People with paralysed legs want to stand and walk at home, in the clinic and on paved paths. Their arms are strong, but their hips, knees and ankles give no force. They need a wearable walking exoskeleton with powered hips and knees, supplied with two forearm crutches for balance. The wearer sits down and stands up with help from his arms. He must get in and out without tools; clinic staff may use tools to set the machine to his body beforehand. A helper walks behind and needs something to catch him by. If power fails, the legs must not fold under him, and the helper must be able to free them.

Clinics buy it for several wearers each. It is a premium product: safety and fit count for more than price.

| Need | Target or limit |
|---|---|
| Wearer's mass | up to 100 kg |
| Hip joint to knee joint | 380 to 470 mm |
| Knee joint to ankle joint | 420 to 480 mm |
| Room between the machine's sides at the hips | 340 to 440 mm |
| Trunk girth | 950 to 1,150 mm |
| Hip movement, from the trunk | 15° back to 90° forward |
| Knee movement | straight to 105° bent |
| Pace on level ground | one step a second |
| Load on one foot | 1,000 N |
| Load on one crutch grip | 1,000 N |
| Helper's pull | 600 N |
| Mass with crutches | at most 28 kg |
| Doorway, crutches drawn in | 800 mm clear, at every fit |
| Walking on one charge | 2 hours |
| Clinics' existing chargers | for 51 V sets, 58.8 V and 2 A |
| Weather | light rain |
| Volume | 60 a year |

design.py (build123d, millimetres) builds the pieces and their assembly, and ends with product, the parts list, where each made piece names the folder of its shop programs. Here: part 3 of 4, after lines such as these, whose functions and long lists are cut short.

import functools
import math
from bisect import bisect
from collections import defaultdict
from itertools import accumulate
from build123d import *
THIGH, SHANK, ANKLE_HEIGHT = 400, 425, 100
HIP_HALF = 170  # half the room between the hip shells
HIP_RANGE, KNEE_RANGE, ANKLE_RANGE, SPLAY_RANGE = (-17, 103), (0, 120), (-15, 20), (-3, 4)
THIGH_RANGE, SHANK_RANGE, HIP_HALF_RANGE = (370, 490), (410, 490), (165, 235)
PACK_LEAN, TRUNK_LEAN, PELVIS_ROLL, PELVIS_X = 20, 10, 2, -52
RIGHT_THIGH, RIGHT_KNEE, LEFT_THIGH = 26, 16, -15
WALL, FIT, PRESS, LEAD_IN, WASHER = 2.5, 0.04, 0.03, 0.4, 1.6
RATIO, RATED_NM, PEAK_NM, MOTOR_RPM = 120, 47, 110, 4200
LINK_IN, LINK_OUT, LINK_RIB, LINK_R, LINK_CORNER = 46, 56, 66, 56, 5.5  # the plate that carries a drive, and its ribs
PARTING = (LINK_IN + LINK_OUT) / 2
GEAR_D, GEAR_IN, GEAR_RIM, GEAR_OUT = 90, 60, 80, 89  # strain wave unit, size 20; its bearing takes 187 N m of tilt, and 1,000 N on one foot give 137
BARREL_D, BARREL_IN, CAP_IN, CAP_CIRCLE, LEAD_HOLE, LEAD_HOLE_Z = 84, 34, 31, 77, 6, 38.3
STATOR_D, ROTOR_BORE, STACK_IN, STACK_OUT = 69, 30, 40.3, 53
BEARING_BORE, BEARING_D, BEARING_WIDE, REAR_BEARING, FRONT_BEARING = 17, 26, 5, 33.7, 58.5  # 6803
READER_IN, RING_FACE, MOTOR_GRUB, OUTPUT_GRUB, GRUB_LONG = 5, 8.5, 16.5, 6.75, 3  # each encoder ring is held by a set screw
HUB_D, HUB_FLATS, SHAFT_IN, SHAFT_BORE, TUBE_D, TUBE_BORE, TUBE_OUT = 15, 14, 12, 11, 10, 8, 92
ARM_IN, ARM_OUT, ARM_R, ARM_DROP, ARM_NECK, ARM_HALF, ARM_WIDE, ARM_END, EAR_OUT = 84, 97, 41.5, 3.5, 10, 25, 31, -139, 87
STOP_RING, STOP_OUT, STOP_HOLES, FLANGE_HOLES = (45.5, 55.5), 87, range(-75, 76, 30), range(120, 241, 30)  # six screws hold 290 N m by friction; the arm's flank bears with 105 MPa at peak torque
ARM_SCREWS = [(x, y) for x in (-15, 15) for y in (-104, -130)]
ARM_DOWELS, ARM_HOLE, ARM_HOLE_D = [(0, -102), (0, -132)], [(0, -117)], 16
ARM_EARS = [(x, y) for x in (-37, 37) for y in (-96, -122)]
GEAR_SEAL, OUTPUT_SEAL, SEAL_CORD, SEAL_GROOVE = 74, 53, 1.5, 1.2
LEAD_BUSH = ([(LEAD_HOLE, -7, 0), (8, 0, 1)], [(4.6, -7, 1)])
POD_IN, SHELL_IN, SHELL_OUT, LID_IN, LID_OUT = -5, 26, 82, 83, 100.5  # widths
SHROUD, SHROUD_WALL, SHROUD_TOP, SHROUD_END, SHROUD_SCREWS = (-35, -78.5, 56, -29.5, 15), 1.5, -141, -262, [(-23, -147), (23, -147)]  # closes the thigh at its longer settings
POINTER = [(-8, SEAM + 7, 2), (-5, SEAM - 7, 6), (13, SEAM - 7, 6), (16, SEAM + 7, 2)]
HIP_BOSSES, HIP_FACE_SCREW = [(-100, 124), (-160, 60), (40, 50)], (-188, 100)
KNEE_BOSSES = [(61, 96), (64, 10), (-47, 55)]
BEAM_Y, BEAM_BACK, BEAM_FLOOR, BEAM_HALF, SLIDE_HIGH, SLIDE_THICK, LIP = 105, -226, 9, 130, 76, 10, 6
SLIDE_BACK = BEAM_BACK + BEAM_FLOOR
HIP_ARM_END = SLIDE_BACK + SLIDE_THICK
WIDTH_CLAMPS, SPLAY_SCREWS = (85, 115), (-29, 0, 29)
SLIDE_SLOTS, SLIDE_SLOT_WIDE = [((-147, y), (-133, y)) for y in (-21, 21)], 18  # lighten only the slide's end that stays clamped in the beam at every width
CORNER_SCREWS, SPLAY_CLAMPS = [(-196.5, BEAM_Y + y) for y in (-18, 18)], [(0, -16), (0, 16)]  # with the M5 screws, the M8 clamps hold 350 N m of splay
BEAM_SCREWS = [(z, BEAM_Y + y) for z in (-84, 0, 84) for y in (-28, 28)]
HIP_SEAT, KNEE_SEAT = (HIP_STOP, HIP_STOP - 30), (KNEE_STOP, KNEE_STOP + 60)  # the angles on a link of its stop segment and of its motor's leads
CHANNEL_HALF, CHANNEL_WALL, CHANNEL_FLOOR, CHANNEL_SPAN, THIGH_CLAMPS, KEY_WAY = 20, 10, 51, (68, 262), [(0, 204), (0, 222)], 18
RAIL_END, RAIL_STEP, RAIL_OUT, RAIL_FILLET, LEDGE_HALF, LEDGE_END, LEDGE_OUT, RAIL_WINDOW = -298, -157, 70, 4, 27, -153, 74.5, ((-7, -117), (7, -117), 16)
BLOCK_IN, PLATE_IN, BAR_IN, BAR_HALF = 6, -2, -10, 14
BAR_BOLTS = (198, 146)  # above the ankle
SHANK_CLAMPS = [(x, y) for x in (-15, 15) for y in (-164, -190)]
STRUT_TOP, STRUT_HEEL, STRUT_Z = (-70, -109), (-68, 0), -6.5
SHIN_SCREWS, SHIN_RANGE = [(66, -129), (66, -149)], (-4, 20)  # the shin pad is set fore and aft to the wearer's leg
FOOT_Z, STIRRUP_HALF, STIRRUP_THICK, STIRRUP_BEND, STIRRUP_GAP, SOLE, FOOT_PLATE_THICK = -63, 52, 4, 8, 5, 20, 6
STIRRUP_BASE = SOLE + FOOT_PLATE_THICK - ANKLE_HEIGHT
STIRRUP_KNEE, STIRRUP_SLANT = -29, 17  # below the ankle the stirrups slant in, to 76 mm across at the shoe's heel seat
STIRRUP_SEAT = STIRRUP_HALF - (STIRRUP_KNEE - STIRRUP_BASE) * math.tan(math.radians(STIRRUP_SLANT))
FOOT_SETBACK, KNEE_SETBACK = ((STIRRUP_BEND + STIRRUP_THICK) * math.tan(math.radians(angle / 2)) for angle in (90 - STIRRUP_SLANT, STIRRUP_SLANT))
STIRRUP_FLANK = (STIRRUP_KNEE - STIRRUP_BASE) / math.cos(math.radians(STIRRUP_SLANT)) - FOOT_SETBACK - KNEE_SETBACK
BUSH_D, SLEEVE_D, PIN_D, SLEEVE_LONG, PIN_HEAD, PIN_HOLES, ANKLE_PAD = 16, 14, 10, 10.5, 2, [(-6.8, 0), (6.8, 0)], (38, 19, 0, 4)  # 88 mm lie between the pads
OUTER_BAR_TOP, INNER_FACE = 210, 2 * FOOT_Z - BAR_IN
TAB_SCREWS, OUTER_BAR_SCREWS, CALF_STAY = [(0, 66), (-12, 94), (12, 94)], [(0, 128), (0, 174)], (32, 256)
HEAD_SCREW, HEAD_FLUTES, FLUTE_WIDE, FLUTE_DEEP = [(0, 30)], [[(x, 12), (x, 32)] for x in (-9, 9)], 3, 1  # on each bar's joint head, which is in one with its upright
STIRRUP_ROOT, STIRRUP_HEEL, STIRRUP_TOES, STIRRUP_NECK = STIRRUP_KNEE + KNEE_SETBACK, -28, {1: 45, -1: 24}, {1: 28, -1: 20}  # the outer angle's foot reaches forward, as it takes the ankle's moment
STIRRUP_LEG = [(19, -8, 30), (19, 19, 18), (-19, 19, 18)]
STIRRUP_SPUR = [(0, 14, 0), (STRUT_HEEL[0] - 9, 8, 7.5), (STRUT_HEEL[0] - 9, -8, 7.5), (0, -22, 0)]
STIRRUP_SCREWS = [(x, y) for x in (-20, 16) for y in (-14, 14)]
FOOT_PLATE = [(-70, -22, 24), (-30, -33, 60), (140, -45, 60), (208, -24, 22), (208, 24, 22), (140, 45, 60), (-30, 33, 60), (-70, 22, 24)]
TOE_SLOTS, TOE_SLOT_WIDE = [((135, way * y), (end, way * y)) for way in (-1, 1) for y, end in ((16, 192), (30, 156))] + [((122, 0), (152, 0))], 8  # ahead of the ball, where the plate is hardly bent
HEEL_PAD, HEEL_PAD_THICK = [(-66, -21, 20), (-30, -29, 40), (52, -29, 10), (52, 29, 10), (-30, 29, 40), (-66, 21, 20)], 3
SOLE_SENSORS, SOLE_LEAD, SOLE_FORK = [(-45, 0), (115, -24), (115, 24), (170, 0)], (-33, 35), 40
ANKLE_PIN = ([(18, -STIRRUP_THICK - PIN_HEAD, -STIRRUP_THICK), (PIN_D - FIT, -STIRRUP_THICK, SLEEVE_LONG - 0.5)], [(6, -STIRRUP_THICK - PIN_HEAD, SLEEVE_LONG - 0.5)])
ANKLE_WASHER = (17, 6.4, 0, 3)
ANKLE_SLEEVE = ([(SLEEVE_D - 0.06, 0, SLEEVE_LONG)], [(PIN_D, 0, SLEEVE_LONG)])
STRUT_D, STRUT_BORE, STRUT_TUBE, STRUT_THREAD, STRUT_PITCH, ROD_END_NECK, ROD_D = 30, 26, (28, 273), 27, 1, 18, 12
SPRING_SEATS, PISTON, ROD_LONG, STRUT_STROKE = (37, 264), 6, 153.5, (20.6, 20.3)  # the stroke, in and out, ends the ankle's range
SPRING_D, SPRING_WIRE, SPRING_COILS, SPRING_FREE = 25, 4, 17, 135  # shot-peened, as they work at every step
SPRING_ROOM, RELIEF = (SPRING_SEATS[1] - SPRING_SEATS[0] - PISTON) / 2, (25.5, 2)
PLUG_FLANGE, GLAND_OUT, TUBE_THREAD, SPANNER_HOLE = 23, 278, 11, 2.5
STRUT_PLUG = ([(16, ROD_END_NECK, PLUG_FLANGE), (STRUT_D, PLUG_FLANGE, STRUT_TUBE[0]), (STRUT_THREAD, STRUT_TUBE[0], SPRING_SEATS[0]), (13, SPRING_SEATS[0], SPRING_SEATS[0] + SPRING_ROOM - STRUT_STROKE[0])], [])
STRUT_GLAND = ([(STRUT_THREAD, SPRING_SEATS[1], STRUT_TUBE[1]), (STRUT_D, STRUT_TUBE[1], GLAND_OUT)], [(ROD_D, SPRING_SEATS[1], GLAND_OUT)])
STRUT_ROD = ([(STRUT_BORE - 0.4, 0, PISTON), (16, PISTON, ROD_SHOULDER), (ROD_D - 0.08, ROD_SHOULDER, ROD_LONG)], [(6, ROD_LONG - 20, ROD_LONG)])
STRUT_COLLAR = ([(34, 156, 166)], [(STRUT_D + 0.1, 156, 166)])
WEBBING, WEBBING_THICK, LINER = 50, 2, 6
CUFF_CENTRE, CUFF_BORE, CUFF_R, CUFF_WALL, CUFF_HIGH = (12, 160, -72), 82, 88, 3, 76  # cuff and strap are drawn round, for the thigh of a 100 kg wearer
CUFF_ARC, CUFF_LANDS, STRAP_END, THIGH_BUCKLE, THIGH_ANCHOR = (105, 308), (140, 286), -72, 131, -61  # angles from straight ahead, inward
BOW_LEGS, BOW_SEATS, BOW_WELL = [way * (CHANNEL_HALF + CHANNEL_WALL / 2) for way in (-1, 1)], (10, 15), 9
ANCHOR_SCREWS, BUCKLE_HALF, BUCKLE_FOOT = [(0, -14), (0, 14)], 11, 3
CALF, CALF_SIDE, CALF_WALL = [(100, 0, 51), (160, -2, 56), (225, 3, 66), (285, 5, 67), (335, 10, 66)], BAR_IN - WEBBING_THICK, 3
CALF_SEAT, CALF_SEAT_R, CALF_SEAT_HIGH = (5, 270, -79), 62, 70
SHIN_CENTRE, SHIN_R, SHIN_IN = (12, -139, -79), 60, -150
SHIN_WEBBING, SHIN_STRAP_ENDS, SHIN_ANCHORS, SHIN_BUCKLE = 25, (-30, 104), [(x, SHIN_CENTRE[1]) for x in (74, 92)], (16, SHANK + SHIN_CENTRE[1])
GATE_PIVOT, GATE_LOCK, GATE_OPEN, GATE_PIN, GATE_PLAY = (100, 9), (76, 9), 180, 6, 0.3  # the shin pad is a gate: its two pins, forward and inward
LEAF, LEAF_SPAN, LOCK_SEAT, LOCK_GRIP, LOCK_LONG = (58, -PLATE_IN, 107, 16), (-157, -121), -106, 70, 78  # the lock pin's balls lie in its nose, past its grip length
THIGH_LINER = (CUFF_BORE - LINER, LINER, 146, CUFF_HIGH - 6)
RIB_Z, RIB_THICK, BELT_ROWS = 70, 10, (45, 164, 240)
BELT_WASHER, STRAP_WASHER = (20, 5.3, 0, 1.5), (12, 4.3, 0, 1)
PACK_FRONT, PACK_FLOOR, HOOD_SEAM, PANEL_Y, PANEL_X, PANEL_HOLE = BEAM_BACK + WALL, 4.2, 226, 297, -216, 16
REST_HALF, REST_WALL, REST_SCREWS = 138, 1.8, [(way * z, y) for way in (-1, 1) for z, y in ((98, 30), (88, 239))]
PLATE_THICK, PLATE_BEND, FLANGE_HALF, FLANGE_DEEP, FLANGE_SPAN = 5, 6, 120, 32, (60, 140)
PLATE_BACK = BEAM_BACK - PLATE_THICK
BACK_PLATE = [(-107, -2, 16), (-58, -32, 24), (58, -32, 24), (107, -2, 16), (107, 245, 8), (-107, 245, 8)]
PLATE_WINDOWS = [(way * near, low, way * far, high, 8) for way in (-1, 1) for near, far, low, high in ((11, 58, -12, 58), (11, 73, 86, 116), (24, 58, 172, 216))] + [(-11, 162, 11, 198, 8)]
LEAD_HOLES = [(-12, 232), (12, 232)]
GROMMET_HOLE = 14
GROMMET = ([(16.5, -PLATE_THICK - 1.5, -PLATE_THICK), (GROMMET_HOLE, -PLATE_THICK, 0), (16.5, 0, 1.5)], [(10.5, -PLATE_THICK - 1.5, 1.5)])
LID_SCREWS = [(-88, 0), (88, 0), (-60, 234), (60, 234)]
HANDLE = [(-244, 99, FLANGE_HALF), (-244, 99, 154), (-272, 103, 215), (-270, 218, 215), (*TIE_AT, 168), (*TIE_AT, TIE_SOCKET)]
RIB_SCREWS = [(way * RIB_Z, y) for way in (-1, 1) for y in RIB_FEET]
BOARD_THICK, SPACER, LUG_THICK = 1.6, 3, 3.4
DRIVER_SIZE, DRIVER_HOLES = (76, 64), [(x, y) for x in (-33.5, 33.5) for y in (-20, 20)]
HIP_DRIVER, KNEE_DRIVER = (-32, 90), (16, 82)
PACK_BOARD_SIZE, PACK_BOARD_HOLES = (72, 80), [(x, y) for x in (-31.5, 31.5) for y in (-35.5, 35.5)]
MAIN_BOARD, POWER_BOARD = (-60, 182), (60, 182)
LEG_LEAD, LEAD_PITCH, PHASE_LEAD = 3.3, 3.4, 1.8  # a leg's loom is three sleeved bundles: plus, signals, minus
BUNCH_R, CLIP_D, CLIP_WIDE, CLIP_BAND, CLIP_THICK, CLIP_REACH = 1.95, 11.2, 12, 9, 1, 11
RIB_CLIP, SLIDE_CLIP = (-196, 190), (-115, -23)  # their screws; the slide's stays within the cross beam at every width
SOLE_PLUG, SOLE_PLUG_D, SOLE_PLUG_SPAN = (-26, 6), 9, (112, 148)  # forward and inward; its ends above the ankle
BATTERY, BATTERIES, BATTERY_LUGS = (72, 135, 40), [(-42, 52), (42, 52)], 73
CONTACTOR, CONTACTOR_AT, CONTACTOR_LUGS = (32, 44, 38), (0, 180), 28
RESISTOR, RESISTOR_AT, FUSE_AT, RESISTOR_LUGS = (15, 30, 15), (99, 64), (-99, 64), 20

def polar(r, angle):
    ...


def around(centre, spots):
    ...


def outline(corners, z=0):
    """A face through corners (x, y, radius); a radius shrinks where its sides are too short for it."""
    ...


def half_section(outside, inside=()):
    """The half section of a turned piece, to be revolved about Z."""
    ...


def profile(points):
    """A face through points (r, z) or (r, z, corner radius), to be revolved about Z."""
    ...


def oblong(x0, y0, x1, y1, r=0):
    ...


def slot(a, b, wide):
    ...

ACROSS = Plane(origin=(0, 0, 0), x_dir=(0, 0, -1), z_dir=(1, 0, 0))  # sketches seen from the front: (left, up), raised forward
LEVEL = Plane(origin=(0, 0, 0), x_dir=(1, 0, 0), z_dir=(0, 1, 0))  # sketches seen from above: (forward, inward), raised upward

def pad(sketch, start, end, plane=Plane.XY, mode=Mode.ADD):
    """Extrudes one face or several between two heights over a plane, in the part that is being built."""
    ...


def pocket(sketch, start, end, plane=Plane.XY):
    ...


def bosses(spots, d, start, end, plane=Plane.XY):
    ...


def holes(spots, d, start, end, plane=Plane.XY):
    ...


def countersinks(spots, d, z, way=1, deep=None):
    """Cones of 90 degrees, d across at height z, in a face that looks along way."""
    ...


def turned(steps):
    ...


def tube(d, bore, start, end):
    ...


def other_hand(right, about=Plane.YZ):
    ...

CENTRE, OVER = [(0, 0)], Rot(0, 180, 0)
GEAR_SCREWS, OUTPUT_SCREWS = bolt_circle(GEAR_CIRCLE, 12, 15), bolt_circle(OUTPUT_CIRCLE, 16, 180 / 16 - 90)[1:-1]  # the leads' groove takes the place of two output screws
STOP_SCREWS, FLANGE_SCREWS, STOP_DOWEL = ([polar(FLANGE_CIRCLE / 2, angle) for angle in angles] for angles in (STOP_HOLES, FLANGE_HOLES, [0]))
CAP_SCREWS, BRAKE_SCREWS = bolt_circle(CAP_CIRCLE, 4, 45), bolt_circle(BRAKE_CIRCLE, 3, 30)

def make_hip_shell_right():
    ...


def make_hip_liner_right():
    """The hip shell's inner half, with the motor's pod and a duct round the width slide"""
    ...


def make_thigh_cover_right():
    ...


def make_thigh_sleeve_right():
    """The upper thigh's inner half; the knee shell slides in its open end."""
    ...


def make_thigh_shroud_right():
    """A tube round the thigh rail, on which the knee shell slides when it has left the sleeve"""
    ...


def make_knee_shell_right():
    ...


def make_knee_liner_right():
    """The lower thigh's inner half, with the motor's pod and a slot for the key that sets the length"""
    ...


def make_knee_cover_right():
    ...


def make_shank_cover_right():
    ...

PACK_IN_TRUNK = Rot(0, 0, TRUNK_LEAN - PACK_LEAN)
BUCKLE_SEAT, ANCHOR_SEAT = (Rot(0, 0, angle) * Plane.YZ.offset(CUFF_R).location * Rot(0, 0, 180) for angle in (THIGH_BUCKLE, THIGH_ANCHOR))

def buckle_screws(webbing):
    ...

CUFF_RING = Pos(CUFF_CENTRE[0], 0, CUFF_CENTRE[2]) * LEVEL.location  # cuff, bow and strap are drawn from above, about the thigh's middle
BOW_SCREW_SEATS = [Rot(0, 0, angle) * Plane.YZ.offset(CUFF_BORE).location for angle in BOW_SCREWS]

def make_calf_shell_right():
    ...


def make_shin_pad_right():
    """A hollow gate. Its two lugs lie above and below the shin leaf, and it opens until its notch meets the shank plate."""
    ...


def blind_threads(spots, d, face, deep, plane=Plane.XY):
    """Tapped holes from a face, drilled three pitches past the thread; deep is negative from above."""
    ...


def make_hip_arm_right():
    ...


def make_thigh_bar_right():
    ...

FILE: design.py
def make_ankle_pin():
    """A pin spanner holds its head while its screw is tightened."""
    with BuildPart() as pin:
        revolve(half_section(*ANKLE_PIN), Axis.Z)
        holes(PIN_HOLES, SPANNER_HOLE, -STIRRUP_THICK - PIN_HEAD, -STIRRUP_THICK)
    return pin.part


def make_ankle_sleeve():
    return turned(ANKLE_SLEEVE)


def stirrup_leg(way):
    with BuildSketch() as leg:
        add(outline([(STIRRUP_LEG[-1][0], STIRRUP_ROOT, 0), (STIRRUP_NECK[way], STIRRUP_ROOT, 0), *STIRRUP_LEG]))
        if way > 0:
            add(outline(STIRRUP_SPUR))
            fillet(leg.vertices().sort_by_distance((STIRRUP_LEG[-1][0], STIRRUP_SPUR[-1][1] + 4))[0], 4)
    return leg.sketch.face()


def stirrup_flank(way, past):
    """The slanted part, up from the foot's bend and on past the upper bend."""
    rear, front = STIRRUP_LEG[-1][0], STIRRUP_NECK[way]
    return outline([(STIRRUP_HEEL, 0, 0), (STIRRUP_TOES[way], 0, 0), (front, STIRRUP_FLANK, 0), (front, STIRRUP_FLANK + past, 0), (rear, STIRRUP_FLANK + past, 0), (rear, STIRRUP_FLANK, 0)])


def half_stirrup(way):
    """One of the two angles of a split stirrup: the outer (way 1), with the strut's spur, or the inner (way -1)."""
    t, r, root = STIRRUP_THICK, STIRRUP_BEND, STIRRUP_ROOT + 0.2
    outside = [(STIRRUP_HALF, root, 0), (STIRRUP_HALF, STIRRUP_KNEE, r + t), (STIRRUP_SEAT, STIRRUP_BASE, r + t), (STIRRUP_GAP, STIRRUP_BASE, 0)]
    inside = [(STIRRUP_GAP, STIRRUP_BASE + t, 0), (STIRRUP_SEAT - FOOT_SETBACK * t / (r + t), STIRRUP_BASE + t, r), (STIRRUP_HALF - t, STIRRUP_KNEE + KNEE_SETBACK * t / (r + t), r), (STIRRUP_HALF - t, root, 0)]
    flank = Plane(Pos(0, STIRRUP_BASE, FOOT_Z + way * STIRRUP_SEAT) * Rot(way * STIRRUP_SLANT, 0, 0) * Pos(0, FOOT_SETBACK))
    faces = sorted(FOOT_Z + way * z for z in (STIRRUP_HALF, STIRRUP_HALF - t))
    with BuildPart() as stirrup:
        pad(outline([(-FOOT_Z - way * z, y, corner) for z, y, corner in outside + inside]), STIRRUP_HEEL, STIRRUP_TOES[way], ACROSS)
        pocket((oblong(-60, 0, 60, 60) - stirrup_flank(way, 10)).face(), -2 * t, 2 * t, flank)
        pocket(oblong(-60, STIRRUP_ROOT, 60, 0), *faces)
        pad(stirrup_leg(way), *faces)
        holes(CENTRE, PIN_D, *faces)
        if way > 0:
            holes([STRUT_HEEL], 6.1, *faces)
        holes([(x, -FOOT_Z - z) for x, z in STIRRUP_SCREWS if way * z > 0], 5, STIRRUP_BASE, STIRRUP_BASE + t, LEVEL)
    return stirrup.part


def make_outer_stirrup_right():
    return half_stirrup(1)


def make_inner_stirrup_right():
    return half_stirrup(-1)


def make_foot_plate():
    with BuildPart() as plate:
        pad(outline(FOOT_PLATE), 0, FOOT_PLATE_THICK)
        pocket([slot(*ends, TOE_SLOT_WIDE) for ends in TOE_SLOTS], 0, FOOT_PLATE_THICK)
        holes(STIRRUP_SCREWS, 5.5, 0, FOOT_PLATE_THICK)
        countersinks(STIRRUP_SCREWS, 11.2, 0, -1)
    return plate.part


def make_insole():
    """It lies level with the stirrups' feet; the heel pad covers both."""
    with BuildPart() as insole:
        pad(outline(FOOT_PLATE), 0, STIRRUP_THICK)
        pocket([oblong(STIRRUP_HEEL - 0.5, -way * (STIRRUP_GAP - 0.5), toe + 0.5, -way * STIRRUP_HALF) for way, toe in STIRRUP_TOES.items()], 0, STIRRUP_THICK)
    return insole.part


def make_heel_pad():
    with BuildPart() as cushion:
        pad(outline(HEEL_PAD), 0, HEEL_PAD_THICK)
    return cushion.part


def make_shin_strap():
    y = SHIN_CENTRE[1]
    with BuildPart() as strap:
        pad(oblong(SHIN_STRAP_ENDS[0], y - SHIN_WEBBING / 2, SHIN_STRAP_ENDS[1], y + SHIN_WEBBING / 2, 4), 0, WEBBING_THICK)
        holes(SHIN_ANCHORS, 4.5, 0, WEBBING_THICK)
    return strap.part


def make_strut_tube():
    with BuildPart() as barrel:
        add(tube(STRUT_D, STRUT_BORE, *STRUT_TUBE))
        for end, way in zip(STRUT_TUBE, (1, -1)):
            holes(CENTRE, STRUT_THREAD, *sorted((end, end + way * TUBE_THREAD)))
    return barrel.part


def strut_cap(steps, relief, flange):
    """A threaded end of the strut, with its thread's relief and a hole for a hook spanner."""
    revolve(half_section(*steps), Axis.Z)
    revolve(Plane.XZ * oblong(RELIEF[0] / 2, relief, STRUT_D / 2, relief + RELIEF[1]), Axis.Z, mode=Mode.SUBTRACT)
    holes([(0, -flange)], SPANNER_HOLE, STRUT_D / 2 - 4, STRUT_D / 2, LEVEL)


def make_strut_plug():
    with BuildPart() as plug:
        strut_cap(STRUT_PLUG, STRUT_TUBE[0], (PLUG_FLANGE + STRUT_TUBE[0]) / 2)
        blind_threads(CENTRE, 6, ROD_END_NECK, 20)
    return plug.part


def make_strut_gland():
    with BuildPart() as gland:
        strut_cap(STRUT_GLAND, STRUT_TUBE[1] - RELIEF[1], (STRUT_TUBE[1] + GLAND_OUT) / 2)
    return gland.part


def make_strut_collar():
    return turned(STRUT_COLLAR)


def make_strut_rod():
    with BuildPart() as rod:
        revolve(half_section(*STRUT_ROD), Axis.Z)
        blind_threads(CENTRE, 6, ROD_LONG, -20)
    return rod.part


def strut_spring(long):
    return tube(SPRING_D, SPRING_D - 2 * SPRING_WIRE, 0, long)


def make_strut_spring_right():
    return strut_spring(spring_lengths(1)[0])


def make_strut_spring_left():
    return strut_spring(spring_lengths(-1)[0])


def make_stance_spring_right():
    return strut_spring(spring_lengths(1)[1])


def make_stance_spring_left():
    return strut_spring(spring_lengths(-1)[1])


def make_rod_end():
    with BuildPart() as eye:
        bosses(CENTRE, 20, -3.4, 3.4, Plane.XZ)
        bosses(CENTRE, 6, 8, 36)
        Sphere(6.38, mode=Mode.SUBTRACT, rotation=(90, 0, 0))
    return eye.part


def make_rod_end_ball():
    with BuildPart() as ball:
        Sphere(6.35)
        Box(20, 20, 9, mode=Mode.INTERSECT)
        holes(CENTRE, 6.02, -5, 5)
    return ball.part


# ================================================================ pelvis
def splay_slot(x, y, wide):
    """The way that a screw travels about the splay's pivot."""
    arm = Vector(x - PARTING, y)
    return slot(*(arm.rotate(Axis.Z, angle) + Vector(PARTING, 0) for angle in SPLAY_RANGE), wide)


def make_width_slide():
    """X runs outward from the shells' inner face, Y from the beam's middle line."""
    travel = (WIDTH_CLAMPS[0] - HIP_HALF_RANGE[1], 0), (WIDTH_CLAMPS[1] - HIP_HALF_RANGE[0], 0)
    with BuildPart() as slide:
        pad(oblong(2 - HIP_HALF_RANGE[0], 0.05 - SLIDE_HIGH / 2, LINK_OUT + 6, SLIDE_HIGH / 2 - 0.05, 4), 0, SLIDE_THICK)
        pocket([slot(*travel, 8.2)] + [slot(*ends, SLIDE_SLOT_WIDE) for ends in SLIDE_SLOTS] + [oblong(11, -22, 42, 22, 6)], 0, SLIDE_THICK)
        holes([(PARTING, 0)], 5.2, 0, SLIDE_THICK)
        holes([SLIDE_CLIP], 4, 0, SLIDE_THICK)
        pocket([splay_slot(PARTING, y, 5.2) for y in SPLAY_SCREWS[::2]] + [splay_slot(*spot, 8.5) for spot in SPLAY_CLAMPS], 0, SLIDE_THICK)
    return slide.part


def make_cross_beam():
    with BuildPart() as beam:
        pad(oblong(-BEAM_HALF, -SLIDE_HIGH / 2 - LIP, BEAM_HALF, SLIDE_HIGH / 2 + LIP, 2), 0, BEAM_FLOOR + LIP)
        pocket(oblong(-BEAM_HALF, -SLIDE_HIGH / 2, BEAM_HALF, SLIDE_HIGH / 2), BEAM_FLOOR, BEAM_FLOOR + LIP)
        pocket(oblong(-68, -19, 68, 19, 10), 0, BEAM_FLOOR)
        holes([(way * x, 0) for x in WIDTH_CLAMPS for way in (-1, 1)], 8, 0, BEAM_FLOOR)
        holes(around((0, -BEAM_Y), BEAM_SCREWS), 5, 0, BEAM_FLOOR)
    return beam.part


def lugs(centre, reach):
    return around(centre, [(0, -reach), (0, reach)])


PLATE_M3 = around(MAIN_BOARD, PACK_BOARD_HOLES) + around(POWER_BOARD, PACK_BOARD_HOLES)
BATTERY_SCREWS = [spot for centre in BATTERIES for spot in lugs(centre, BATTERY_LUGS)]
UNIT_SCREWS = lugs(CONTACTOR_AT, CONTACTOR_LUGS) + lugs(RESISTOR_AT, RESISTOR_LUGS) + lugs(FUSE_AT, RESISTOR_LUGS)


def back_plate_web():
    with BuildSketch() as web:
        add(outline(BACK_PLATE))
        add([oblong(*window) for window in PLATE_WINDOWS], mode=Mode.SUBTRACT)
        with Locations(LEAD_HOLES):
            Circle(GROMMET_HOLE / 2, mode=Mode.SUBTRACT)
        with Locations(BEAM_SCREWS):
            Circle(2.75, mode=Mode.SUBTRACT)
        with Locations(REST_SCREWS):
            Circle(2.25, mode=Mode.SUBTRACT)
    return web.sketch.face()


def make_back_plate():
    """Drawn from behind: X to the wearer's right, Z rearward."""
    t, r = PLATE_THICK, PLATE_BEND
    with BuildPart() as plate:
        pad(back_plate_web(), 0, t)
        for way in (-1, 1):
            flange = [(100, 0, 0), (FLANGE_HALF, 0, r + t), (FLANGE_HALF, -FLANGE_DEEP, 0), (FLANGE_HALF - t, -FLANGE_DEEP, 0), (FLANGE_HALF - t, -t, r), (100, -t, 0)]
            pad(outline([(way * x, z, corner) for x, z, corner in flange]), *FLANGE_SPAN, LEVEL)
        holes(PLATE_M3, 3, 0, t)
        holes(RIB_SCREWS, 5.5, 0, t)
        countersinks(RIB_SCREWS, 11.2, t)
        holes(BATTERY_SCREWS + UNIT_SCREWS + LID_SCREWS, 4, 0, t)
        holes([(HANDLE[0][1], BEAM_BACK - HANDLE[0][0])], 6.6, -FLANGE_HALF, FLANGE_HALF, Plane.YZ)
    return plate.part


def make_lugged_case(size, reach):
    """A bought electrical unit with a screw lug at each end."""
    wide, long, high = size
    with BuildPart() as case:
        pad(oblong(-wide / 2, -long / 2, wide / 2, long / 2, 4), 0, high)
        fillet(case.edges().group_by(Axis.Z)[-1], 3)
        pad(slot((0, -reach), (0, reach), 11), 0, LUG_THICK)
        holes(lugs((0, 0), reach), 4.5, 0, LUG_THICK)
    return case.part


def make_panel_part(head_d, high):
    """A button or socket for a 16 mm panel hole."""
    with BuildPart() as part:
        revolve(profile([(0, -18), (7, -18), (7, -10), (PANEL_HOLE / 2, -10), (PANEL_HOLE / 2, 0), (10, 0), (10, 2), (6, 2), (6, high / 2), (head_d / 2, high / 2), (head_d / 2, high, high / 3), (0, high)]), Axis.Z)
    return part.part


# ================================================================ standard parts
# Head diameter, head height and key size of each screw.
HEADS = {"ISO4762": {2.5: (4.5, 2.5, 2), 3: (5.5, 3, 2.5), 4: (7, 4, 3), 5: (8.5, 5, 4), 6: (10, 6, 5), 8: (13, 8, 6)},
         "ISO7380": {3: (5.7, 1.65, 2), 4: (7.6, 2.2, 2.5), 5: (9.5, 2.75, 3), 6: (10.5, 3.3, 4)},
         "ISO10642": {3: (6.72, 1.86, 2), 4: (8.96, 2.48, 2.5), 5: (11.2, 3.1, 3), 6: (13.44, 3.72, 4)}}
SCREW_KINDS = {"Cap screw": "ISO4762", "Button screw": "ISO7380", "Countersunk screw": "ISO10642"}


def hexagon(flats):
    return outline([(*polar(flats / math.sqrt(3), 60 * k), 0) for k in range(6)])


def make_screw(standard, d, long):
    head_d, high, key = HEADS[standard][d]
    head = {"ISO4762": [(d / 2, 0), (head_d / 2, 0), (head_d / 2, high), (0, high)],
            "ISO7380": [(d / 2, 0), (head_d / 2, 0), (head_d / 2, high * 0.3), (key * 0.7, high), (0, high)],
            "ISO10642": [(d / 2, -high), (head_d / 2, 0), (0, 0)]}[standard]
    with BuildPart() as screw:
        revolve(profile([(0, -long), (d / 2, -long), *head]), Axis.Z)
        pocket(hexagon(key), head[-1][1] - high * 0.55, head[-1][1])
    return screw.part


def make_nut(d, flats, high, collar=0):
    with BuildPart() as nut:
        pad(hexagon(flats), 0, high)
        bosses(CENTRE, 0.9 * flats, 0, high + collar)
        holes(CENTRE, d, 0, high + collar)
    return nut.part


def make_lead_bush():
    return turned(LEAD_BUSH)


def make_grommet():
    return turned(GROMMET)


def make_loom_clip():
    """A rubber-lined P-clip to DIN 3016, shut on a loom that runs along Y"""
    ring, half = [(CLIP_REACH, CLIP_D / 2)], CLIP_BAND / 2
    with BuildPart() as clip:
        bosses(ring, CLIP_D, -CLIP_WIDE / 2, CLIP_WIDE / 2, Plane.XZ)
        pad(outline([(-half, -half, 4), (CLIP_REACH, -half, 0), (CLIP_REACH, half, 0), (-half, half, 4)]), 0, CLIP_THICK)
        holes(ring, 2 * BUNCH_R + LEG_LEAD, -CLIP_WIDE / 2, CLIP_WIDE / 2, Plane.XZ)
        holes(CENTRE, 4.3, 0, CLIP_THICK)
    return clip.part


def make_sole_plug():
    return turned([[(SOLE_PLUG_D, *SOLE_PLUG_SPAN)]])


def make_sole_sensor():
    with BuildPart() as sensor:
        bosses(CENTRE, 18.5, -1, 0)
    return sensor.part


# ================================================================ the left leg's mirrored pieces
def make_hip_arm_left():
    return other_hand(make_hip_arm_right())


def make_thigh_bar_left():
    return other_hand(make_thigh_bar_right())


def make_hip_shell_left():
    return other_hand(make_hip_shell_right())


def make_hip_liner_left():
    return other_hand(make_hip_liner_right())


def make_thigh_cover_left():
    return other_hand(make_thigh_cover_right())


def make_thigh_sleeve_left():
    return other_hand(make_thigh_sleeve_right())


def make_thigh_shroud_left():
    return other_hand(make_thigh_shroud_right())


def make_knee_shell_left():
    return other_hand(make_knee_shell_right())


def make_knee_liner_left():
    return other_hand(make_knee_liner_right())


def make_knee_cover_left():
    return other_hand(make_knee_cover_right())


def make_shank_cover_left():
    return other_hand(make_shank_cover_right())


def make_calf_shell_left():
    return other_hand(make_calf_shell_right())


def make_shin_pad_left():
    return other_hand(make_shin_pad_right())


def make_outer_stirrup_left():
    return other_hand(make_outer_stirrup_right())


def make_inner_stirrup_left():
    return other_hand(make_inner_stirrup_right())


def cosine(angle):
    return math.cos(math.radians(angle))


SIDES = {1: "right", -1: "left"}
SPLAY_AT = Pos(0, BEAM_Y, PARTING)
HIP_RISE = 2 * (HIP_HALF + PARTING) * math.sin(math.radians(PELVIS_ROLL)) * cosine(PACK_LEAN)
RIGHT_DROP = THIGH * cosine(RIGHT_THIGH) + SHANK * cosine(RIGHT_THIGH - RIGHT_KNEE)
LEFT_KNEE = LEFT_THIGH + math.degrees(math.acos((RIGHT_DROP + HIP_RISE - THIGH * cosine(LEFT_THIGH)) / SHANK))
STRIDE = {1: (RIGHT_THIGH, RIGHT_KNEE), -1: (LEFT_THIGH, LEFT_KNEE)}


def leg_frames(side, pelvis):
    """Slide, hip arm, thigh, lower thigh, shank, lower shank and foot. On the left, X points rearward."""
    thigh_angle, knee_angle = STRIDE[side]
    slide = pelvis * Rot(0, 90 - 90 * side, 0) * Pos(0, 0, HIP_HALF)
    arm = slide * SPLAY_AT * Rot(-side * PELVIS_ROLL, 0, 0) * SPLAY_AT.inverse()
    thigh = arm * Rot(0, 0, side * (PACK_LEAN + thigh_angle))
    knee = thigh * Pos(0, -THIGH, 0)
    shank = knee * Rot(0, 0, -side * knee_angle)
    ankle = shank * Pos(0, -SHANK, 0)
    return slide, arm, thigh, knee, shank, ankle, ankle * Rot(0, 0, side * (knee_angle - thigh_angle))


def point(frame, x=0, y=0, z=0):
    return (frame * Pos(x, y, z)).position


def heading(frame, x=0, y=0, z=0):
    return (point(frame, x, y, z) - frame.position).normalized()


LEANING = Pos(PELVIS_X, 0, 0) * Rot(90, 0, 0) * Rot(0, 0, -PACK_LEAN) * Rot(PELVIS_ROLL, 0, 0)
PELVIS = Pos(0, 0, ANKLE_HEIGHT - leg_frames(1, LEANING)[-1].position.Z) * LEANING
BEHIND = PELVIS * Plane(origin=(PLATE_BACK, 0, 0), x_dir=(0, 0, 1), z_dir=(-1, 0, 0)).location  # the back plate's rear face
TRUNK = PELVIS * PACK_IN_TRUNK.inverse()


def strut_ends(side):
    *_, shank, _, foot = leg_frames(side, PELVIS)
    return point(foot, side * STRUT_HEEL[0], STRUT_HEEL[1], STRUT_Z), point(shank, side * STRUT_TOP[0], STRUT_TOP[1], STRUT_Z)


def strut_at(ankle_angle):
    """The strut's forward lean on the foot, and its length."""
    span = Vector(STRUT_TOP[0], SHANK + STRUT_TOP[1]).rotate(Axis.Z, -ankle_angle) - Vector(STRUT_HEEL)
    return math.degrees(math.atan2(span.X, span.Y)), span.length


def spring_lengths(side):
    """Under the piston, where the spring lifts the toes, and over it, where it holds the shank up in stance."""
    heel, top = strut_ends(side)
    under = (top - heel).length - ROD_END_NECK - ROD_LONG - SPRING_SEATS[0]
    return under, 2 * SPRING_ROOM - under


# ================================================================ where each copy goes, in the order of assembly
places, bodies, joins = defaultdict(list), defaultdict(list, pelvis=[]), []
joints, drives, couples, stops, loops, springs, bends, tools, loads, cables = ([] for _ in range(10))
OUT, IN, UP, DOWN, THREADED = (0, 0, 1), (0, 0, -1), (0, 1, 0), (0, -1, 0), "threaded"


class Bench:
    """The steps that build one group. Copies go on the body, and in the frame, last chosen with on()."""

    def __init__(self, name):
        self.name, self.steps = name, []

    def on(self, body_name, frame, side=1):
        self.body, self.frame, self.side = body_name, frame, side
        return self

    def at(self, spots, z, way=OUT):
        return [Pos(self.side * x, y, z) * (OVER if way == IN else Location()) for x, y in spots]

    def flipped(self, z0, z1):
        """A flat piece between two heights, turned over for the left leg."""
        return Location() if self.side > 0 else Pos(0, 0, z0 + z1) * OVER

    def copy(self, piece, where=Location(), body_name=None):
        places[piece].append(self.frame * where)
        bodies[body_name or self.body].append(name := f"{piece}-{len(places[piece])}")
        return name

    def step(self, names, way, travel):
        """way: the side that the copies come from, a list of moves from their place outward, or THREADED for webbing."""
        if way == THREADED:
            route = {"in_place": way}
        elif isinstance(way, list):
            route = {"path": [point(self.frame, *move) - self.frame.position for move in way]}
        else:
            route = {"from": heading(self.frame, *way), "travel": travel}
        self.steps.append({"put": names, **(route if any("put" in step for step in self.steps) else {})})

    def put(self, piece, where=Location(), way=OUT, travel=110, join=None):
        names = [self.copy(piece, spot) for spot in (where if isinstance(where, list) else [where])]
        joins.extend([name, *join] for name in names if join)
        self.step(names, way, travel)
        return names if isinstance(where, list) else names[0]

    def screws(self, piece, spots, z, way=OUT, join=None):
        return self.put(piece, self.at(spots, z, way), way, 70, join)

    def take(self, group, way, travel=110):
        self.steps.append({"group": group.name, "steps": group.steps})
        self.step(["@" + group.name], way, travel)

    def aside(self, name):
        return Bench(name).on(self.body, self.frame, self.side)

    def shell(self, piece, spots, z):
        """An outer shell, with its inserts set first. Hip and knee shells lie under the output arms; boards, brakes and encoders are reached by the liners."""
        group = self.aside(piece.lower())
        name = group.put(piece)
        group.screws("Insert M3", spots, z, IN, (name, "press"))
        self.take(group, OUT)
        return name


def joint(name, kind, on, moves, at, axis, span=None, now=0, **more):
    joints.append({"name": name, "type": kind, "on": on, "moves": moves, "at": at, "axis": axis, **({"range": [end - now for end in span]} if span else {}), **more})


def from_the_root(body_name):
    """The joints that hang on a body, each before those that it carries."""
    return [found for one in joints if one["on"] == body_name for found in (one, *from_the_root(one["moves"]))]


def setting(name, kind, on, moves, at, axis, span, now, slotted, clamped, screws):
    """An axis that is set by hand and clamped; its screws meet the ends of their slots."""
    joint(name, kind, on, moves, at, axis, span, now, holds_by=[slotted, clamped])
    stops.extend({"joint": name, "at": end - now, "between": [slotted, screw]} for end, screw in zip(span, screws))


def fit_board(bench, piece, frame, spots):
    bench.on(bench.body, frame)
    bench.screws("Spacer", spots, -SPACER)
    bench.put(piece)
    bench.screws("Button screw M3x8", spots, BOARD_THICK)


def fit_buckle(bench, piece, frame, webbing):
    name = bench.on(bench.body, frame).put(piece, travel=20)
    bench.put("Button screw M4x8", bench.at(buckle_screws(webbing), BUCKLE_FOOT), travel=20)
    return name


def anchor_strap(bench, spots, z, way=OUT):
    """Two screws with wide washers hold a strap's end."""
    bench.screws("Strap washer", spots, z, way)
    bench.screws("Button screw M4x8", spots, z + way[2] * STRAP_WASHER[-1], way)

def fit_drive(bench, plate, name, moves, output, flexion, span, now, seat, driver, shell, shell_bosses):
    """Builds one drive on the link that lies on the bench. flexion: 1 if bending swings the lower link forward."""
    fixed, link, side, rotor_body = bench.body, bench.frame, bench.side, f"{name} rotor"
    stop, barrel = link * Rot(0, 0, 90 + side * (seat[0] - 90)), link * Rot(0, 0, side * (seat[1] - 90))
    bench.on(fixed, stop).screws("Dowel 4x20", STOP_DOWEL, LINK_IN, join=(plate, "press"))

    spindle = Bench(f"{name} spindle").on(rotor_body, barrel)
    shaft = spindle.put("Motor shaft")
    spindle.put("Tube bush", way=IN, join=(shaft, "press"))
    rotor = spindle.put("Motor rotor", way=IN, join=(shaft, "glue"))
    for z, way in ((FRONT_BEARING, OUT), (REAR_BEARING, IN)):
        rings = [spindle.copy("Bearing inner", Pos(0, 0, z)), spindle.copy("Bearing outer", Pos(0, 0, z), fixed)]
        joins.append([rings[0], shaft, "press"])
        spindle.step(rings, way, 60)

    motor = Bench(f"{name} motor").on(fixed, barrel)
    housing = motor.put("Drive housing")
    stator = motor.put("Motor stator", way=IN, join=(housing, "glue"))
    motor.take(spindle, IN)
    motor.put("Wave washer", way=IN)
    motor.put("Motor cap", way=IN)
    motor.screws("Cap screw M3x10", CAP_SCREWS, CAP_IN, IN)

    bench.on(fixed, barrel).take(motor, OUT)
    bench.put("Lead bush", Pos(0, BARREL_D / 2, LEAD_HOLE_Z) * LEVEL.location, UP, 20, (housing, "press"))
    bench.put("Gear seal", Pos(0, 0, GEAR_IN + SEAL_GROOVE / 2))
    gear = [bench.copy("Wave generator", body_name=rotor_body), bench.copy("Circular spline", barrel.inverse() * output, moves), bench.copy("Flexspline")]
    joins.append([gear[0], shaft, "press"])  # pressed while the shaft's inner end stands on the anvil, so the bearings take none of it
    bench.step(gear, OUT, 60)
    bench.screws("Cap screw M3x25", GEAR_SCREWS, GEAR_RIM)
    segment = bench.on(fixed, stop).put("Stop segment")
    bench.screws("Cap screw M4x40", STOP_SCREWS, STOP_OUT)
    bench.screws("Cap screw M4x12", FLANGE_SCREWS, GEAR_IN)
    bench.on(fixed, link, side).shell(shell, shell_bosses, LINK_OUT)

    bench.on(moves, output).put("Output seal", Pos(0, 0, GEAR_OUT - SEAL_GROOVE / 2))
    lever = bench.aside(f"{name} output")
    arm = lever.put("Output arm")
    lever.put("Cable tube", join=(arm, "press"))
    lever.put("Felt ring", Pos(0, 0, GEAR_OUT), IN, join=(arm, "glue"))  # keeps the gear's grease out of the hollow shaft, and so off the brake
    bench.take(lever, OUT)
    bench.screws("Cap screw M3x14", OUTPUT_SCREWS, ARM_OUT)

    bench.step([bench.on(fixed, barrel).copy("Brake body"), bench.copy("Brake disc", body_name=rotor_body)], IN, 60)
    for ring, body_name, seat, grub in (("Motor ring", rotor_body, HUB_FLATS, MOTOR_GRUB), ("Output ring", moves, TUBE_D - FIT, OUTPUT_GRUB)):
        bench.on(body_name, barrel).put(ring, way=IN)
        bench.put("Set screw M2x3", Pos(0, seat / 2 + GRUB_LONG, grub) * LEVEL.location, UP, 20)
    bench.on(fixed, barrel).put("Encoder head", way=IN)
    bench.screws("Cap screw M2.5x30", BRAKE_SCREWS, READER_IN, IN)
    board = link * Pos(side * driver[0], driver[1], LINK_IN - SPACER) * OVER
    fit_board(bench, "Driver board", board, DRIVER_HOLES)
    bench.on(fixed, link, side)

    axis = (0, -flexion, 0)
    joint(name, "hinge", fixed, moves, point(link, z=GEAR_RIM - 6), axis, span, now)
    joint(rotor_body, "hinge", fixed, rotor_body, point(link, z=STACK_OUT), axis)
    couples.append({"follows": rotor_body, "drive": name, "ratio": RATIO + 1, "between": gear[:2], "unit": True})
    drives.append({"joint": name, "by": [stator, rotor], "rated": RATED_NM, "peak": PEAK_NM, "speed": round(MOTOR_RPM * 6 / (RATIO + 1)), "brake": True})
    stops.extend({"joint": name, "at": end - now, "between": [arm, segment]} for end in span)
    return barrel, board


def bolt_to_arm(bench, piece, where=Location()):
    """A thigh rail or shank block, dowelled and screwed under an output arm."""
    name = bench.put(piece, where, IN)
    bench.screws("Dowel 6x16", ARM_DOWELS, ARM_IN - 8, join=(name, "press"))
    bench.screws("Countersunk screw M6x25", ARM_SCREWS, ARM_OUT)
    return name


def build_foot(side):
    hand, foot = SIDES[side], leg_frames(side, PELVIS)[-1]
    floor, top = Pos(point(foot, 0, -ANKLE_HEIGHT, FOOT_Z)), SOLE + FOOT_PLATE_THICK
    bench = Bench(f"{hand} shoe").on(f"{hand} foot", floor)
    plate = bench.put("Foot plate", Pos(0, 0, SOLE))
    insole = bench.put("Insole", Pos(0, 0, top + STIRRUP_THICK * (side < 0)) * Rot(90 - 90 * side, 0, 0), join=(plate, "glue"))
    bench.put("Sole sensor", bench.at(SOLE_SENSORS, SOLE), IN, join=(plate, "glue"))
    upper = bench.put("Shoe upper")
    stirrups = [bench.on(bench.body, foot).put(f"{which} stirrup {hand}", way=[(0, 16, 0), (0, 0, -14 * way), (-14 * side, 30, 0), (0, 110, 0)]) for which, way in (("Outer", 1), ("Inner", -1))]
    bench.on(bench.body, floor).screws("Countersunk screw M5x10", STIRRUP_SCREWS, SOLE, IN)
    bench.put("Heel pad", Pos(0, 0, top + STIRRUP_THICK), [(0, 0, 60), (-140, 0, 0)], join=(insole, "glue"))
    joins.append([upper, bench.put("Shoe sole", way=IN, join=(plate, "glue")), "glue"])
    return bench, stirrups


def bushed_bar(bench, piece, where):
    group = Bench(f"{bench.body} {piece.lower()}").on(bench.body, bench.frame * where)
    group.put("Ankle bush", way=IN, join=(group.put(piece, Rot(0, 0, 90)), "press"))
    group.screws("Button screw M4x8", HEAD_SCREW, PLATE_IN - BAR_IN)
    return group


def fit_lower_shank(bench, block):
    """Shank plate and outer bar go on first, while a straight driver reaches their screws; then the calf shell and the shoe."""
    side, shank_body = bench.side, bench.body
    hand, (*_, shank, ankle, _) = SIDES[side], leg_frames(side, PELVIS)
    outer, inner, sunk = Pos(0, 0, BAR_IN), Pos(0, 0, INNER_FACE) * OVER, CALF_SIDE - CALF_WALL + 1
    upright = bushed_bar(bench.on(f"{hand} lower shank", ankle, side), "Outer ankle bar", outer).on(bench.body, ankle, side)
    plate = upright.put("Shank plate", Pos(0, SHANK, 0) * bench.flipped(PLATE_IN, BLOCK_IN))
    upright.screws("Button screw M6x16", [(0, y) for y in BAR_BOLTS], BLOCK_IN)
    bench.take(upright, IN)
    bench.on(shank_body, shank, side).screws("Washer M6", SHANK_CLAMPS, PLATE_IN, IN)
    screws = bench.screws("Button screw M6x20", SHANK_CLAMPS, PLATE_IN - WASHER, IN)
    setting(f"{hand} shank length", "slide", shank_body, upright.body, point(shank, *SHANK_CLAMPS[0], PLATE_IN), heading(shank, *DOWN), SHANK_RANGE, SHANK, plate, block, screws[1::-1])

    calf = bench.on(upright.body, ankle, side).aside(f"{hand} calf")
    shell = calf.put(f"Calf shell {hand}")
    for spots, z, way in ((TAB_SCREWS, BAR_IN, OUT), (TAB_SCREWS, INNER_FACE, IN), (around(SHIN_BUCKLE, buckle_screws(SHIN_WEBBING)), SHIN_IN, IN)):
        calf.screws("Insert M4", spots, z, way, (shell, "press"))
    calf.put("Calf liner", Pos(side * CALF_SEAT[0], *CALF_SEAT[1:]) * LEVEL.location * Rot(0, 0, 90 + 90 * side), (side, 0, 0), join=(shell, "glue"))
    calf.put("Sole plug", LEVEL.location * Pos(side * SOLE_PLUG[0], SOLE_PLUG[1]), DOWN, 60, (shell, "glue"))
    calf.take(bushed_bar(calf, "Inner ankle bar", inner), IN)
    calf.screws("Button screw M4x12", TAB_SCREWS, 2 * FOOT_Z - PLATE_IN, IN)
    calf.put("Calf strap", Pos(*OUTER_BAR_SCREWS[0]) * Rot(0, 0, 90 - 90 * side), THREADED)
    bench.take(calf, IN, 140)
    for piece, spots in (("Countersunk screw M4x10", OUTER_BAR_SCREWS), ("Countersunk screw M4x20", [CALF_STAY])):
        bench.put(piece, bench.at(spots, sunk, IN), IN, 160)
    bench.screws("Button screw M4x12", TAB_SCREWS, PLATE_IN)

    shoe, stirrups = build_foot(side)
    bench.take(shoe, DOWN)
    for stirrup, where in zip(stirrups, (outer, inner)):
        from_inside = [(0, 0, -40), (0, 380, 0)]
        bench.on(shoe.body, ankle * where * Pos(0, 0, -1)).put("Ankle pin", way=from_inside)
        bench.put("Ankle sleeve", travel=70)
        bench.screws("Ankle washer", CENTRE, SLEEVE_LONG)
        bench.screws("Button screw M6x12", CENTRE, SLEEVE_LONG + ANKLE_WASHER[-1])
        bench.put("Ankle pad", Pos(0, 0, -STIRRUP_THICK) * OVER, from_inside, join=(stirrup, "glue"))
    bench.on(upright.body, shank, side)

    now = STRIDE[side][1] - STRIDE[side][0]
    joint(f"{hand} ankle", "hinge", bench.body, f"{hand} foot", point(ankle, z=FOOT_Z), (0, -1, 0), ANKLE_RANGE, now, holds_by="load")  # the wearer's weight holds the foot flat against the strut's springs
    tools.append({"on": shell, "at": point(ankle, 0, 170, FOOT_Z), "payload_kg": 6})  # shank and foot of a 100 kg wearer
    return plate


def fit_shin_gate(bench, plate):
    """With its strap undone and its lock pin pulled, the shin pad swings forward and outward, and the leg goes in from the front."""
    side, shank, brace = bench.side, bench.frame, bench.body
    hand, middle = SIDES[side], SHIN_CENTRE[1]
    leaf_body, pad_body, pin_body = (f"{hand} shin {name}" for name in ("leaf", "pad", "lock"))
    pivot, lock = (Pos(side * x, middle, -inward) * LEVEL.location for x, inward in (GATE_PIVOT, GATE_LOCK))
    gate = Bench(f"{hand} shin gate").on(pad_body, shank, side)
    shin_pad = gate.put(f"Shin pad {hand}")
    gate.screws("Insert M4", SHIN_ANCHORS, SHIN_IN, IN, (shin_pad, "press"))
    gate.put("Shin liner", Pos(side * SHIN_CENTRE[0], *SHIN_CENTRE[1:]) * LEVEL.location * Rot(0, 0, 90 - 90 * side), (-side, 0, 0), join=(shin_pad, "glue"))
    strap = gate.put("Shin strap", Pos(0, 0, SHIN_IN - WEBBING_THICK) * gate.flipped(0, WEBBING_THICK), IN)
    anchor_strap(gate, SHIN_ANCHORS, SHIN_IN - WEBBING_THICK, IN)
    leaf = gate.on(leaf_body, shank, side).put("Shin leaf", Pos(0, middle, 0) * Rot(0, 0, 90 - 90 * side) * LEVEL.location)
    gate.put("Dowel 6x60", pivot * Pos(0, 0, -30), UP, join=(leaf, "press"))
    bench.take(gate, IN, 40)
    bench.on(leaf_body, shank, side).screws("Washer M6", SHIN_SCREWS, BLOCK_IN)
    screws = bench.screws("Button screw M6x20", SHIN_SCREWS, BLOCK_IN + WASHER)
    pin = bench.on(pin_body, shank, side).put("Lock pin", lock * Pos(0, 0, LOCK_SEAT - middle), [(0, LOCK_LONG + 10, 0), (80 * side, 0, 0)])
    buckle = fit_buckle(bench.on(brace, shank), "Shin buckle", shank * Pos(side * SHIN_BUCKLE[0], middle, SHIN_IN) * Rot(0, 0, 90 + 90 * side) * OVER, SHIN_WEBBING)
    bench.on(brace, shank, side)

    setting(f"{hand} shin depth", "slide", brace, leaf_body, point(shank, side * SHIN_SCREWS[0][0], SHIN_SCREWS[0][1], PLATE_IN), heading(shank, side), SHIN_RANGE, 0, plate, leaf, screws)
    joint(pin_body, "slide", leaf_body, pin_body, point(shank * lock), heading(shank, *UP), (0, LOCK_LONG + 10), loose=True)
    joint(f"{hand} shin gate", "hinge", leaf_body, pad_body, point(shank * pivot), heading(shank, y=-side), (0, GATE_OPEN), holds_by=[pin, shin_pad], after={pin_body: LOCK_LONG + 10})
    stops.append({"joint": f"{hand} shin gate", "at": GATE_OPEN, "between": [shin_pad, plate]})
    bends.append([strap, buckle])
    loads.append({"on": shin_pad, "newtons": 800, "way": heading(shank, side), "at": point(shank, side * (SHIN_CENTRE[0] + SHIN_R), *SHIN_CENTRE[1:])})  # the knee's peak torque


def build_strut(side):
    hand, (heel, top) = SIDES[side], strut_ends(side)
    long, along = (top - heel).length, (top - heel).normalized()
    frame = Plane(origin=heel, x_dir=Vector(0, 1, 0).cross(along), z_dir=along).location
    tube_body, rod_body, piston = f"{hand} strut tube", f"{hand} strut rod", long - ROD_END_NECK - ROD_LONG
    bench = Bench(f"{hand} strut").on(tube_body, frame)
    bench.put("Strut collar", way=IN, travel=160, join=(bench.put("Strut tube"), "glue"))
    gland = bench.put("Strut gland")
    stance = bench.put(f"Stance spring {hand}", Pos(0, 0, piston + PISTON), IN, 260)
    rod = bench.on(rod_body, frame).put("Strut rod", Pos(0, 0, piston), IN, 320)
    lift = bench.on(tube_body, frame).put(f"Strut spring {hand}", Pos(0, 0, SPRING_SEATS[0]), IN, 160)
    plug = bench.put("Strut plug", way=IN, travel=120)
    for where, way, eye_body, ball_body in ((Location(), IN, tube_body, f"{hand} foot"), (Pos(0, 0, long) * OVER, OUT, rod_body, f"{hand} lower shank")):
        bench.step([bench.copy("Jam nut M6", where * Pos(0, 0, ROD_END_NECK) * OVER, eye_body)], way, 40)
        bench.step([bench.copy("Rod end", where, eye_body), bench.copy("Rod end ball", where * Rot(90, 0, 0), ball_body)], way, 40)
    now = STRIDE[side][1] - STRIDE[side][0]
    (lean, _), *ends = (strut_at(angle) for angle in (now, *ANKLE_RANGE))
    joint(f"{hand} strut swing", "hinge", f"{hand} foot", tube_body, heel, (0, 1, 0), [end[0] for end in ends], lean)
    joint(f"{hand} strut stroke", "slide", tube_body, rod_body, point(frame, z=STRUT_TUBE[1]), along, [end[1] for end in ends], long)
    loops.append({"between": [rod_body, f"{hand} lower shank"], "at": top, "axis": (0, 1, 0)})
    stops.extend({"joint": f"{hand} ankle", "at": end - now, "between": [rod, cap]} for end, cap in zip(ANKLE_RANGE, (plug, gland)))
    springs.append({"copy": lift, "from": [tube_body, point(frame, z=SPRING_SEATS[0])], "to": [rod_body, point(frame, z=piston)]})
    springs.append({"copy": stance, "from": [rod_body, point(frame, z=piston + PISTON)], "to": [tube_body, point(frame, z=SPRING_SEATS[1])]})
    return bench


def build_leg(side):
    """From the thigh's slide down."""
    hand, (_, _, _, knee, shank, _, foot) = SIDES[side], leg_frames(side, PELVIS)
    bench = Bench(f"{hand} leg").on(f"{hand} lower thigh", knee, side)
    bar = bench.put(f"Thigh bar {hand}")
    drive = fit_drive(bench, bar, f"{hand} knee", f"{hand} shank", shank, -1, KNEE_RANGE, STRIDE[side][1], KNEE_SEAT, KNEE_DRIVER, f"Knee shell {hand}", KNEE_BOSSES)
    bench.put(f"Knee liner {hand}", way=IN)
    bench.screws("Cap screw M3x16", KNEE_BOSSES, LINK_IN - 2, IN)

    bench.on(f"{hand} shank", shank, side).put(f"Shank cover {hand}", way=IN)
    block = bolt_to_arm(bench, "Shank block", Plane.YZ.location)
    cover = bench.shell(f"Knee cover {hand}", ARM_EARS, EAR_OUT)
    bench.put("Joint cap", join=(cover, "glue"))
    bench.put("Cap screw M3x10", bench.at(ARM_EARS, LID_IN - WALL, IN), IN)
    fit_shin_gate(bench, fit_lower_shank(bench, block))

    bench.take(build_strut(side), (-side, 0, 0))
    bench.screws("Button screw M6x25", [STRUT_TOP], BLOCK_IN)
    bench.put("Lock nut M6", bench.at([STRUT_TOP], STRUT_Z - 4.5, IN), IN, 12)
    bench.on(f"{hand} foot", foot, side).screws("Button screw M6x20", [STRUT_HEEL], STRUT_Z + 4.5)
    bench.put("Lock nut M6", bench.at([STRUT_HEEL], STRUT_Z - 4.5 - STIRRUP_THICK, IN), IN, 12)
    return bench, bar, drive


def build_side(side):
    """A whole leg with its hip arm and width slide."""
    hand, (slide, arm, thigh, knee, *_) = SIDES[side], leg_frames(side, PELVIS)
    bench = Bench(f"{hand} side").on(f"{hand} hip arm", arm, side)
    hip_arm = bench.put(f"Hip arm {hand}")
    bench.put("Hip corner", Pos(0, BEAM_Y, 0) * Rot(0, 0, 90 - 90 * side) * LEVEL.location, IN)
    bench.screws("Cap screw M8x30", CORNER_SCREWS, LINK_RIB)
    hip = fit_drive(bench, hip_arm, f"{hand} hip", f"{hand} thigh", thigh, 1, HIP_RANGE, STRIDE[side][0] + TRUNK_LEAN, HIP_SEAT, HIP_DRIVER, f"Hip shell {hand}", HIP_BOSSES)
    bench.put(f"Hip liner {hand}", way=IN)
    bench.screws("Cap screw M3x16", HIP_BOSSES, LINK_IN - 2, IN)
    bench.screws("Cap screw M4x20", [HIP_FACE_SCREW], SHELL_OUT - 4)

    rail = bolt_to_arm(bench.on(f"{hand} thigh", thigh, side), "Thigh rail")
    bench.step([bench.copy("Nut plate", Pos(0, -THIGH), f"{hand} lower thigh")], OUT, 60)  # the shroud keeps it in its groove
    bench.put(f"Thigh shroud {hand}", way=DOWN, travel=180)
    bench.screws("Button screw M3x8", SHROUD_SCREWS, LEDGE_OUT + 2)
    cover = bench.shell(f"Thigh cover {hand}", ARM_EARS, EAR_OUT)
    bench.put("Joint cap", join=(cover, "glue"))
    bench.put("Length pointer", Pos((side - 1) * (POINTER[0][0] + POINTER[-1][0]) / 2, 0, 0), join=(cover, "glue"))
    bench.put(f"Thigh sleeve {hand}", way=IN)
    bench.screws("Cap screw M3x10", ARM_EARS, ARM_IN - 2, IN)
    leg, bar, knee_drive = build_leg(side)
    bench.take(leg, DOWN, 200)
    bench.on(f"{hand} lower thigh", knee, side).screws("Washer M8", THIGH_CLAMPS, LINK_IN, IN)
    screws = bench.screws("Cap screw M8x30", THIGH_CLAMPS, LINK_IN - WASHER, IN)
    setting(f"{hand} thigh length", "slide", f"{hand} thigh", bench.body, point(knee, *THIGH_CLAMPS[0], LINK_OUT), heading(thigh, *DOWN), THIGH_RANGE, THIGH, rail, bar, screws[::-1])

    ring = knee * Pos(0, CUFF_CENTRE[1], 0) * Rot(0, 0, 90 - 90 * side) * CUFF_RING
    shell = Bench(f"{hand} thigh cuff").on(bench.body, ring)
    bow = shell.put("Cuff bow")
    cuff = shell.put("Thigh cuff", way=(*polar(1, 30), 0), travel=200, join=(bow, "glue"))
    for where in BOW_SCREW_SEATS:
        shell.on(bench.body, ring * where).screws("Countersunk screw M3x6", CENTRE, 0, IN)
    for spots, where in ((buckle_screws(WEBBING), BUCKLE_SEAT), (ANCHOR_SCREWS, ANCHOR_SEAT)):
        shell.on(bench.body, ring * where).screws("Insert M4", spots, 0, join=(cuff, "press"))
    shell.on(bench.body, ring).put("Thigh strap", way=THREADED)
    anchor_strap(shell.on(bench.body, ring * ANCHOR_SEAT), ANCHOR_SCREWS, WEBBING_THICK)
    fit_buckle(shell, "Buckle", ring * BUCKLE_SEAT, WEBBING)
    bench.take(shell, IN)
    for x, seat, screw in zip(BOW_LEGS, BOW_SEATS, ("Cap screw M5x45", "Cap screw M5x40")):
        bench.screws(screw, [(x, CUFF_CENTRE[1])], seat, IN)
    bench.on(bench.body, ring).put("Thigh liner", Rot(0, 0, CUFF_ARC[0] + THIGH_LINER[2] / 2), (0, 0, side), join=(cuff, "glue"))
    tools.append({"on": cuff, "at": point(ring), "payload_kg": 10})  # the thigh of a 100 kg wearer
    loads.append({"on": bow, "newtons": 460, "way": heading(ring, -1), "at": point(ring, -CUFF_BORE - CUFF_WALL)})  # the hip's peak torque

    middle = SLIDE_BACK + SLIDE_THICK / 2
    bench.on(f"{hand} slide", slide)
    slider = bench.put("Width slide", Pos(side * middle + SLIDE_THICK / 2, BEAM_Y, 0) * Rot(0, -90, 0), IN)
    screws = bench.on(f"{hand} hip arm", arm).put("Cap screw M5x20", [Pos(side * SLIDE_BACK, BEAM_Y + y, PARTING) * Rot(0, -90 * side, 0) for y in SPLAY_SCREWS], (-side, 0, 0))
    for piece, under in (("Washer M8", 0), ("Cap screw M8x20", WASHER)):
        bench.put(piece, [Pos(side * (SLIDE_BACK - under), BEAM_Y + y, z) * Rot(0, -90 * side, 0) for z, y in SPLAY_CLAMPS], (-side, 0, 0))
    setting(f"{hand} splay", "hinge", f"{hand} slide", bench.body, point(slide, side * middle, BEAM_Y, PARTING), heading(slide, -1), SPLAY_RANGE, side * PELVIS_ROLL, slider, hip_arm, screws[::2])
    wire_leg(side, hip, knee_drive)
    return bench, slider


def clip_loom(bench, side):
    """The clips at both ends of a leg's service loop."""
    on_rib = Plane(origin=(*RIB_CLIP, side * (RIB_Z - RIB_THICK / 2)), x_dir=(1, 0, 0), z_dir=(0, 0, -side))
    on_slide = Plane(origin=(HIP_ARM_END, BEAM_Y + SLIDE_CLIP[1], side * (HIP_HALF + SLIDE_CLIP[0])), x_dir=DOWN, z_dir=(1, 0, 0))
    for body_name, seat, way in ((f"{SIDES[side]} slide", on_slide, OUT), ("pelvis", on_rib, [(0, 0, 20), (70, 0, 0)])):
        bench.on(body_name, PELVIS * seat.location).put("Loom clip", way=way)
        bench.put("Button screw M4x8", Pos(0, 0, CLIP_THICK), way)
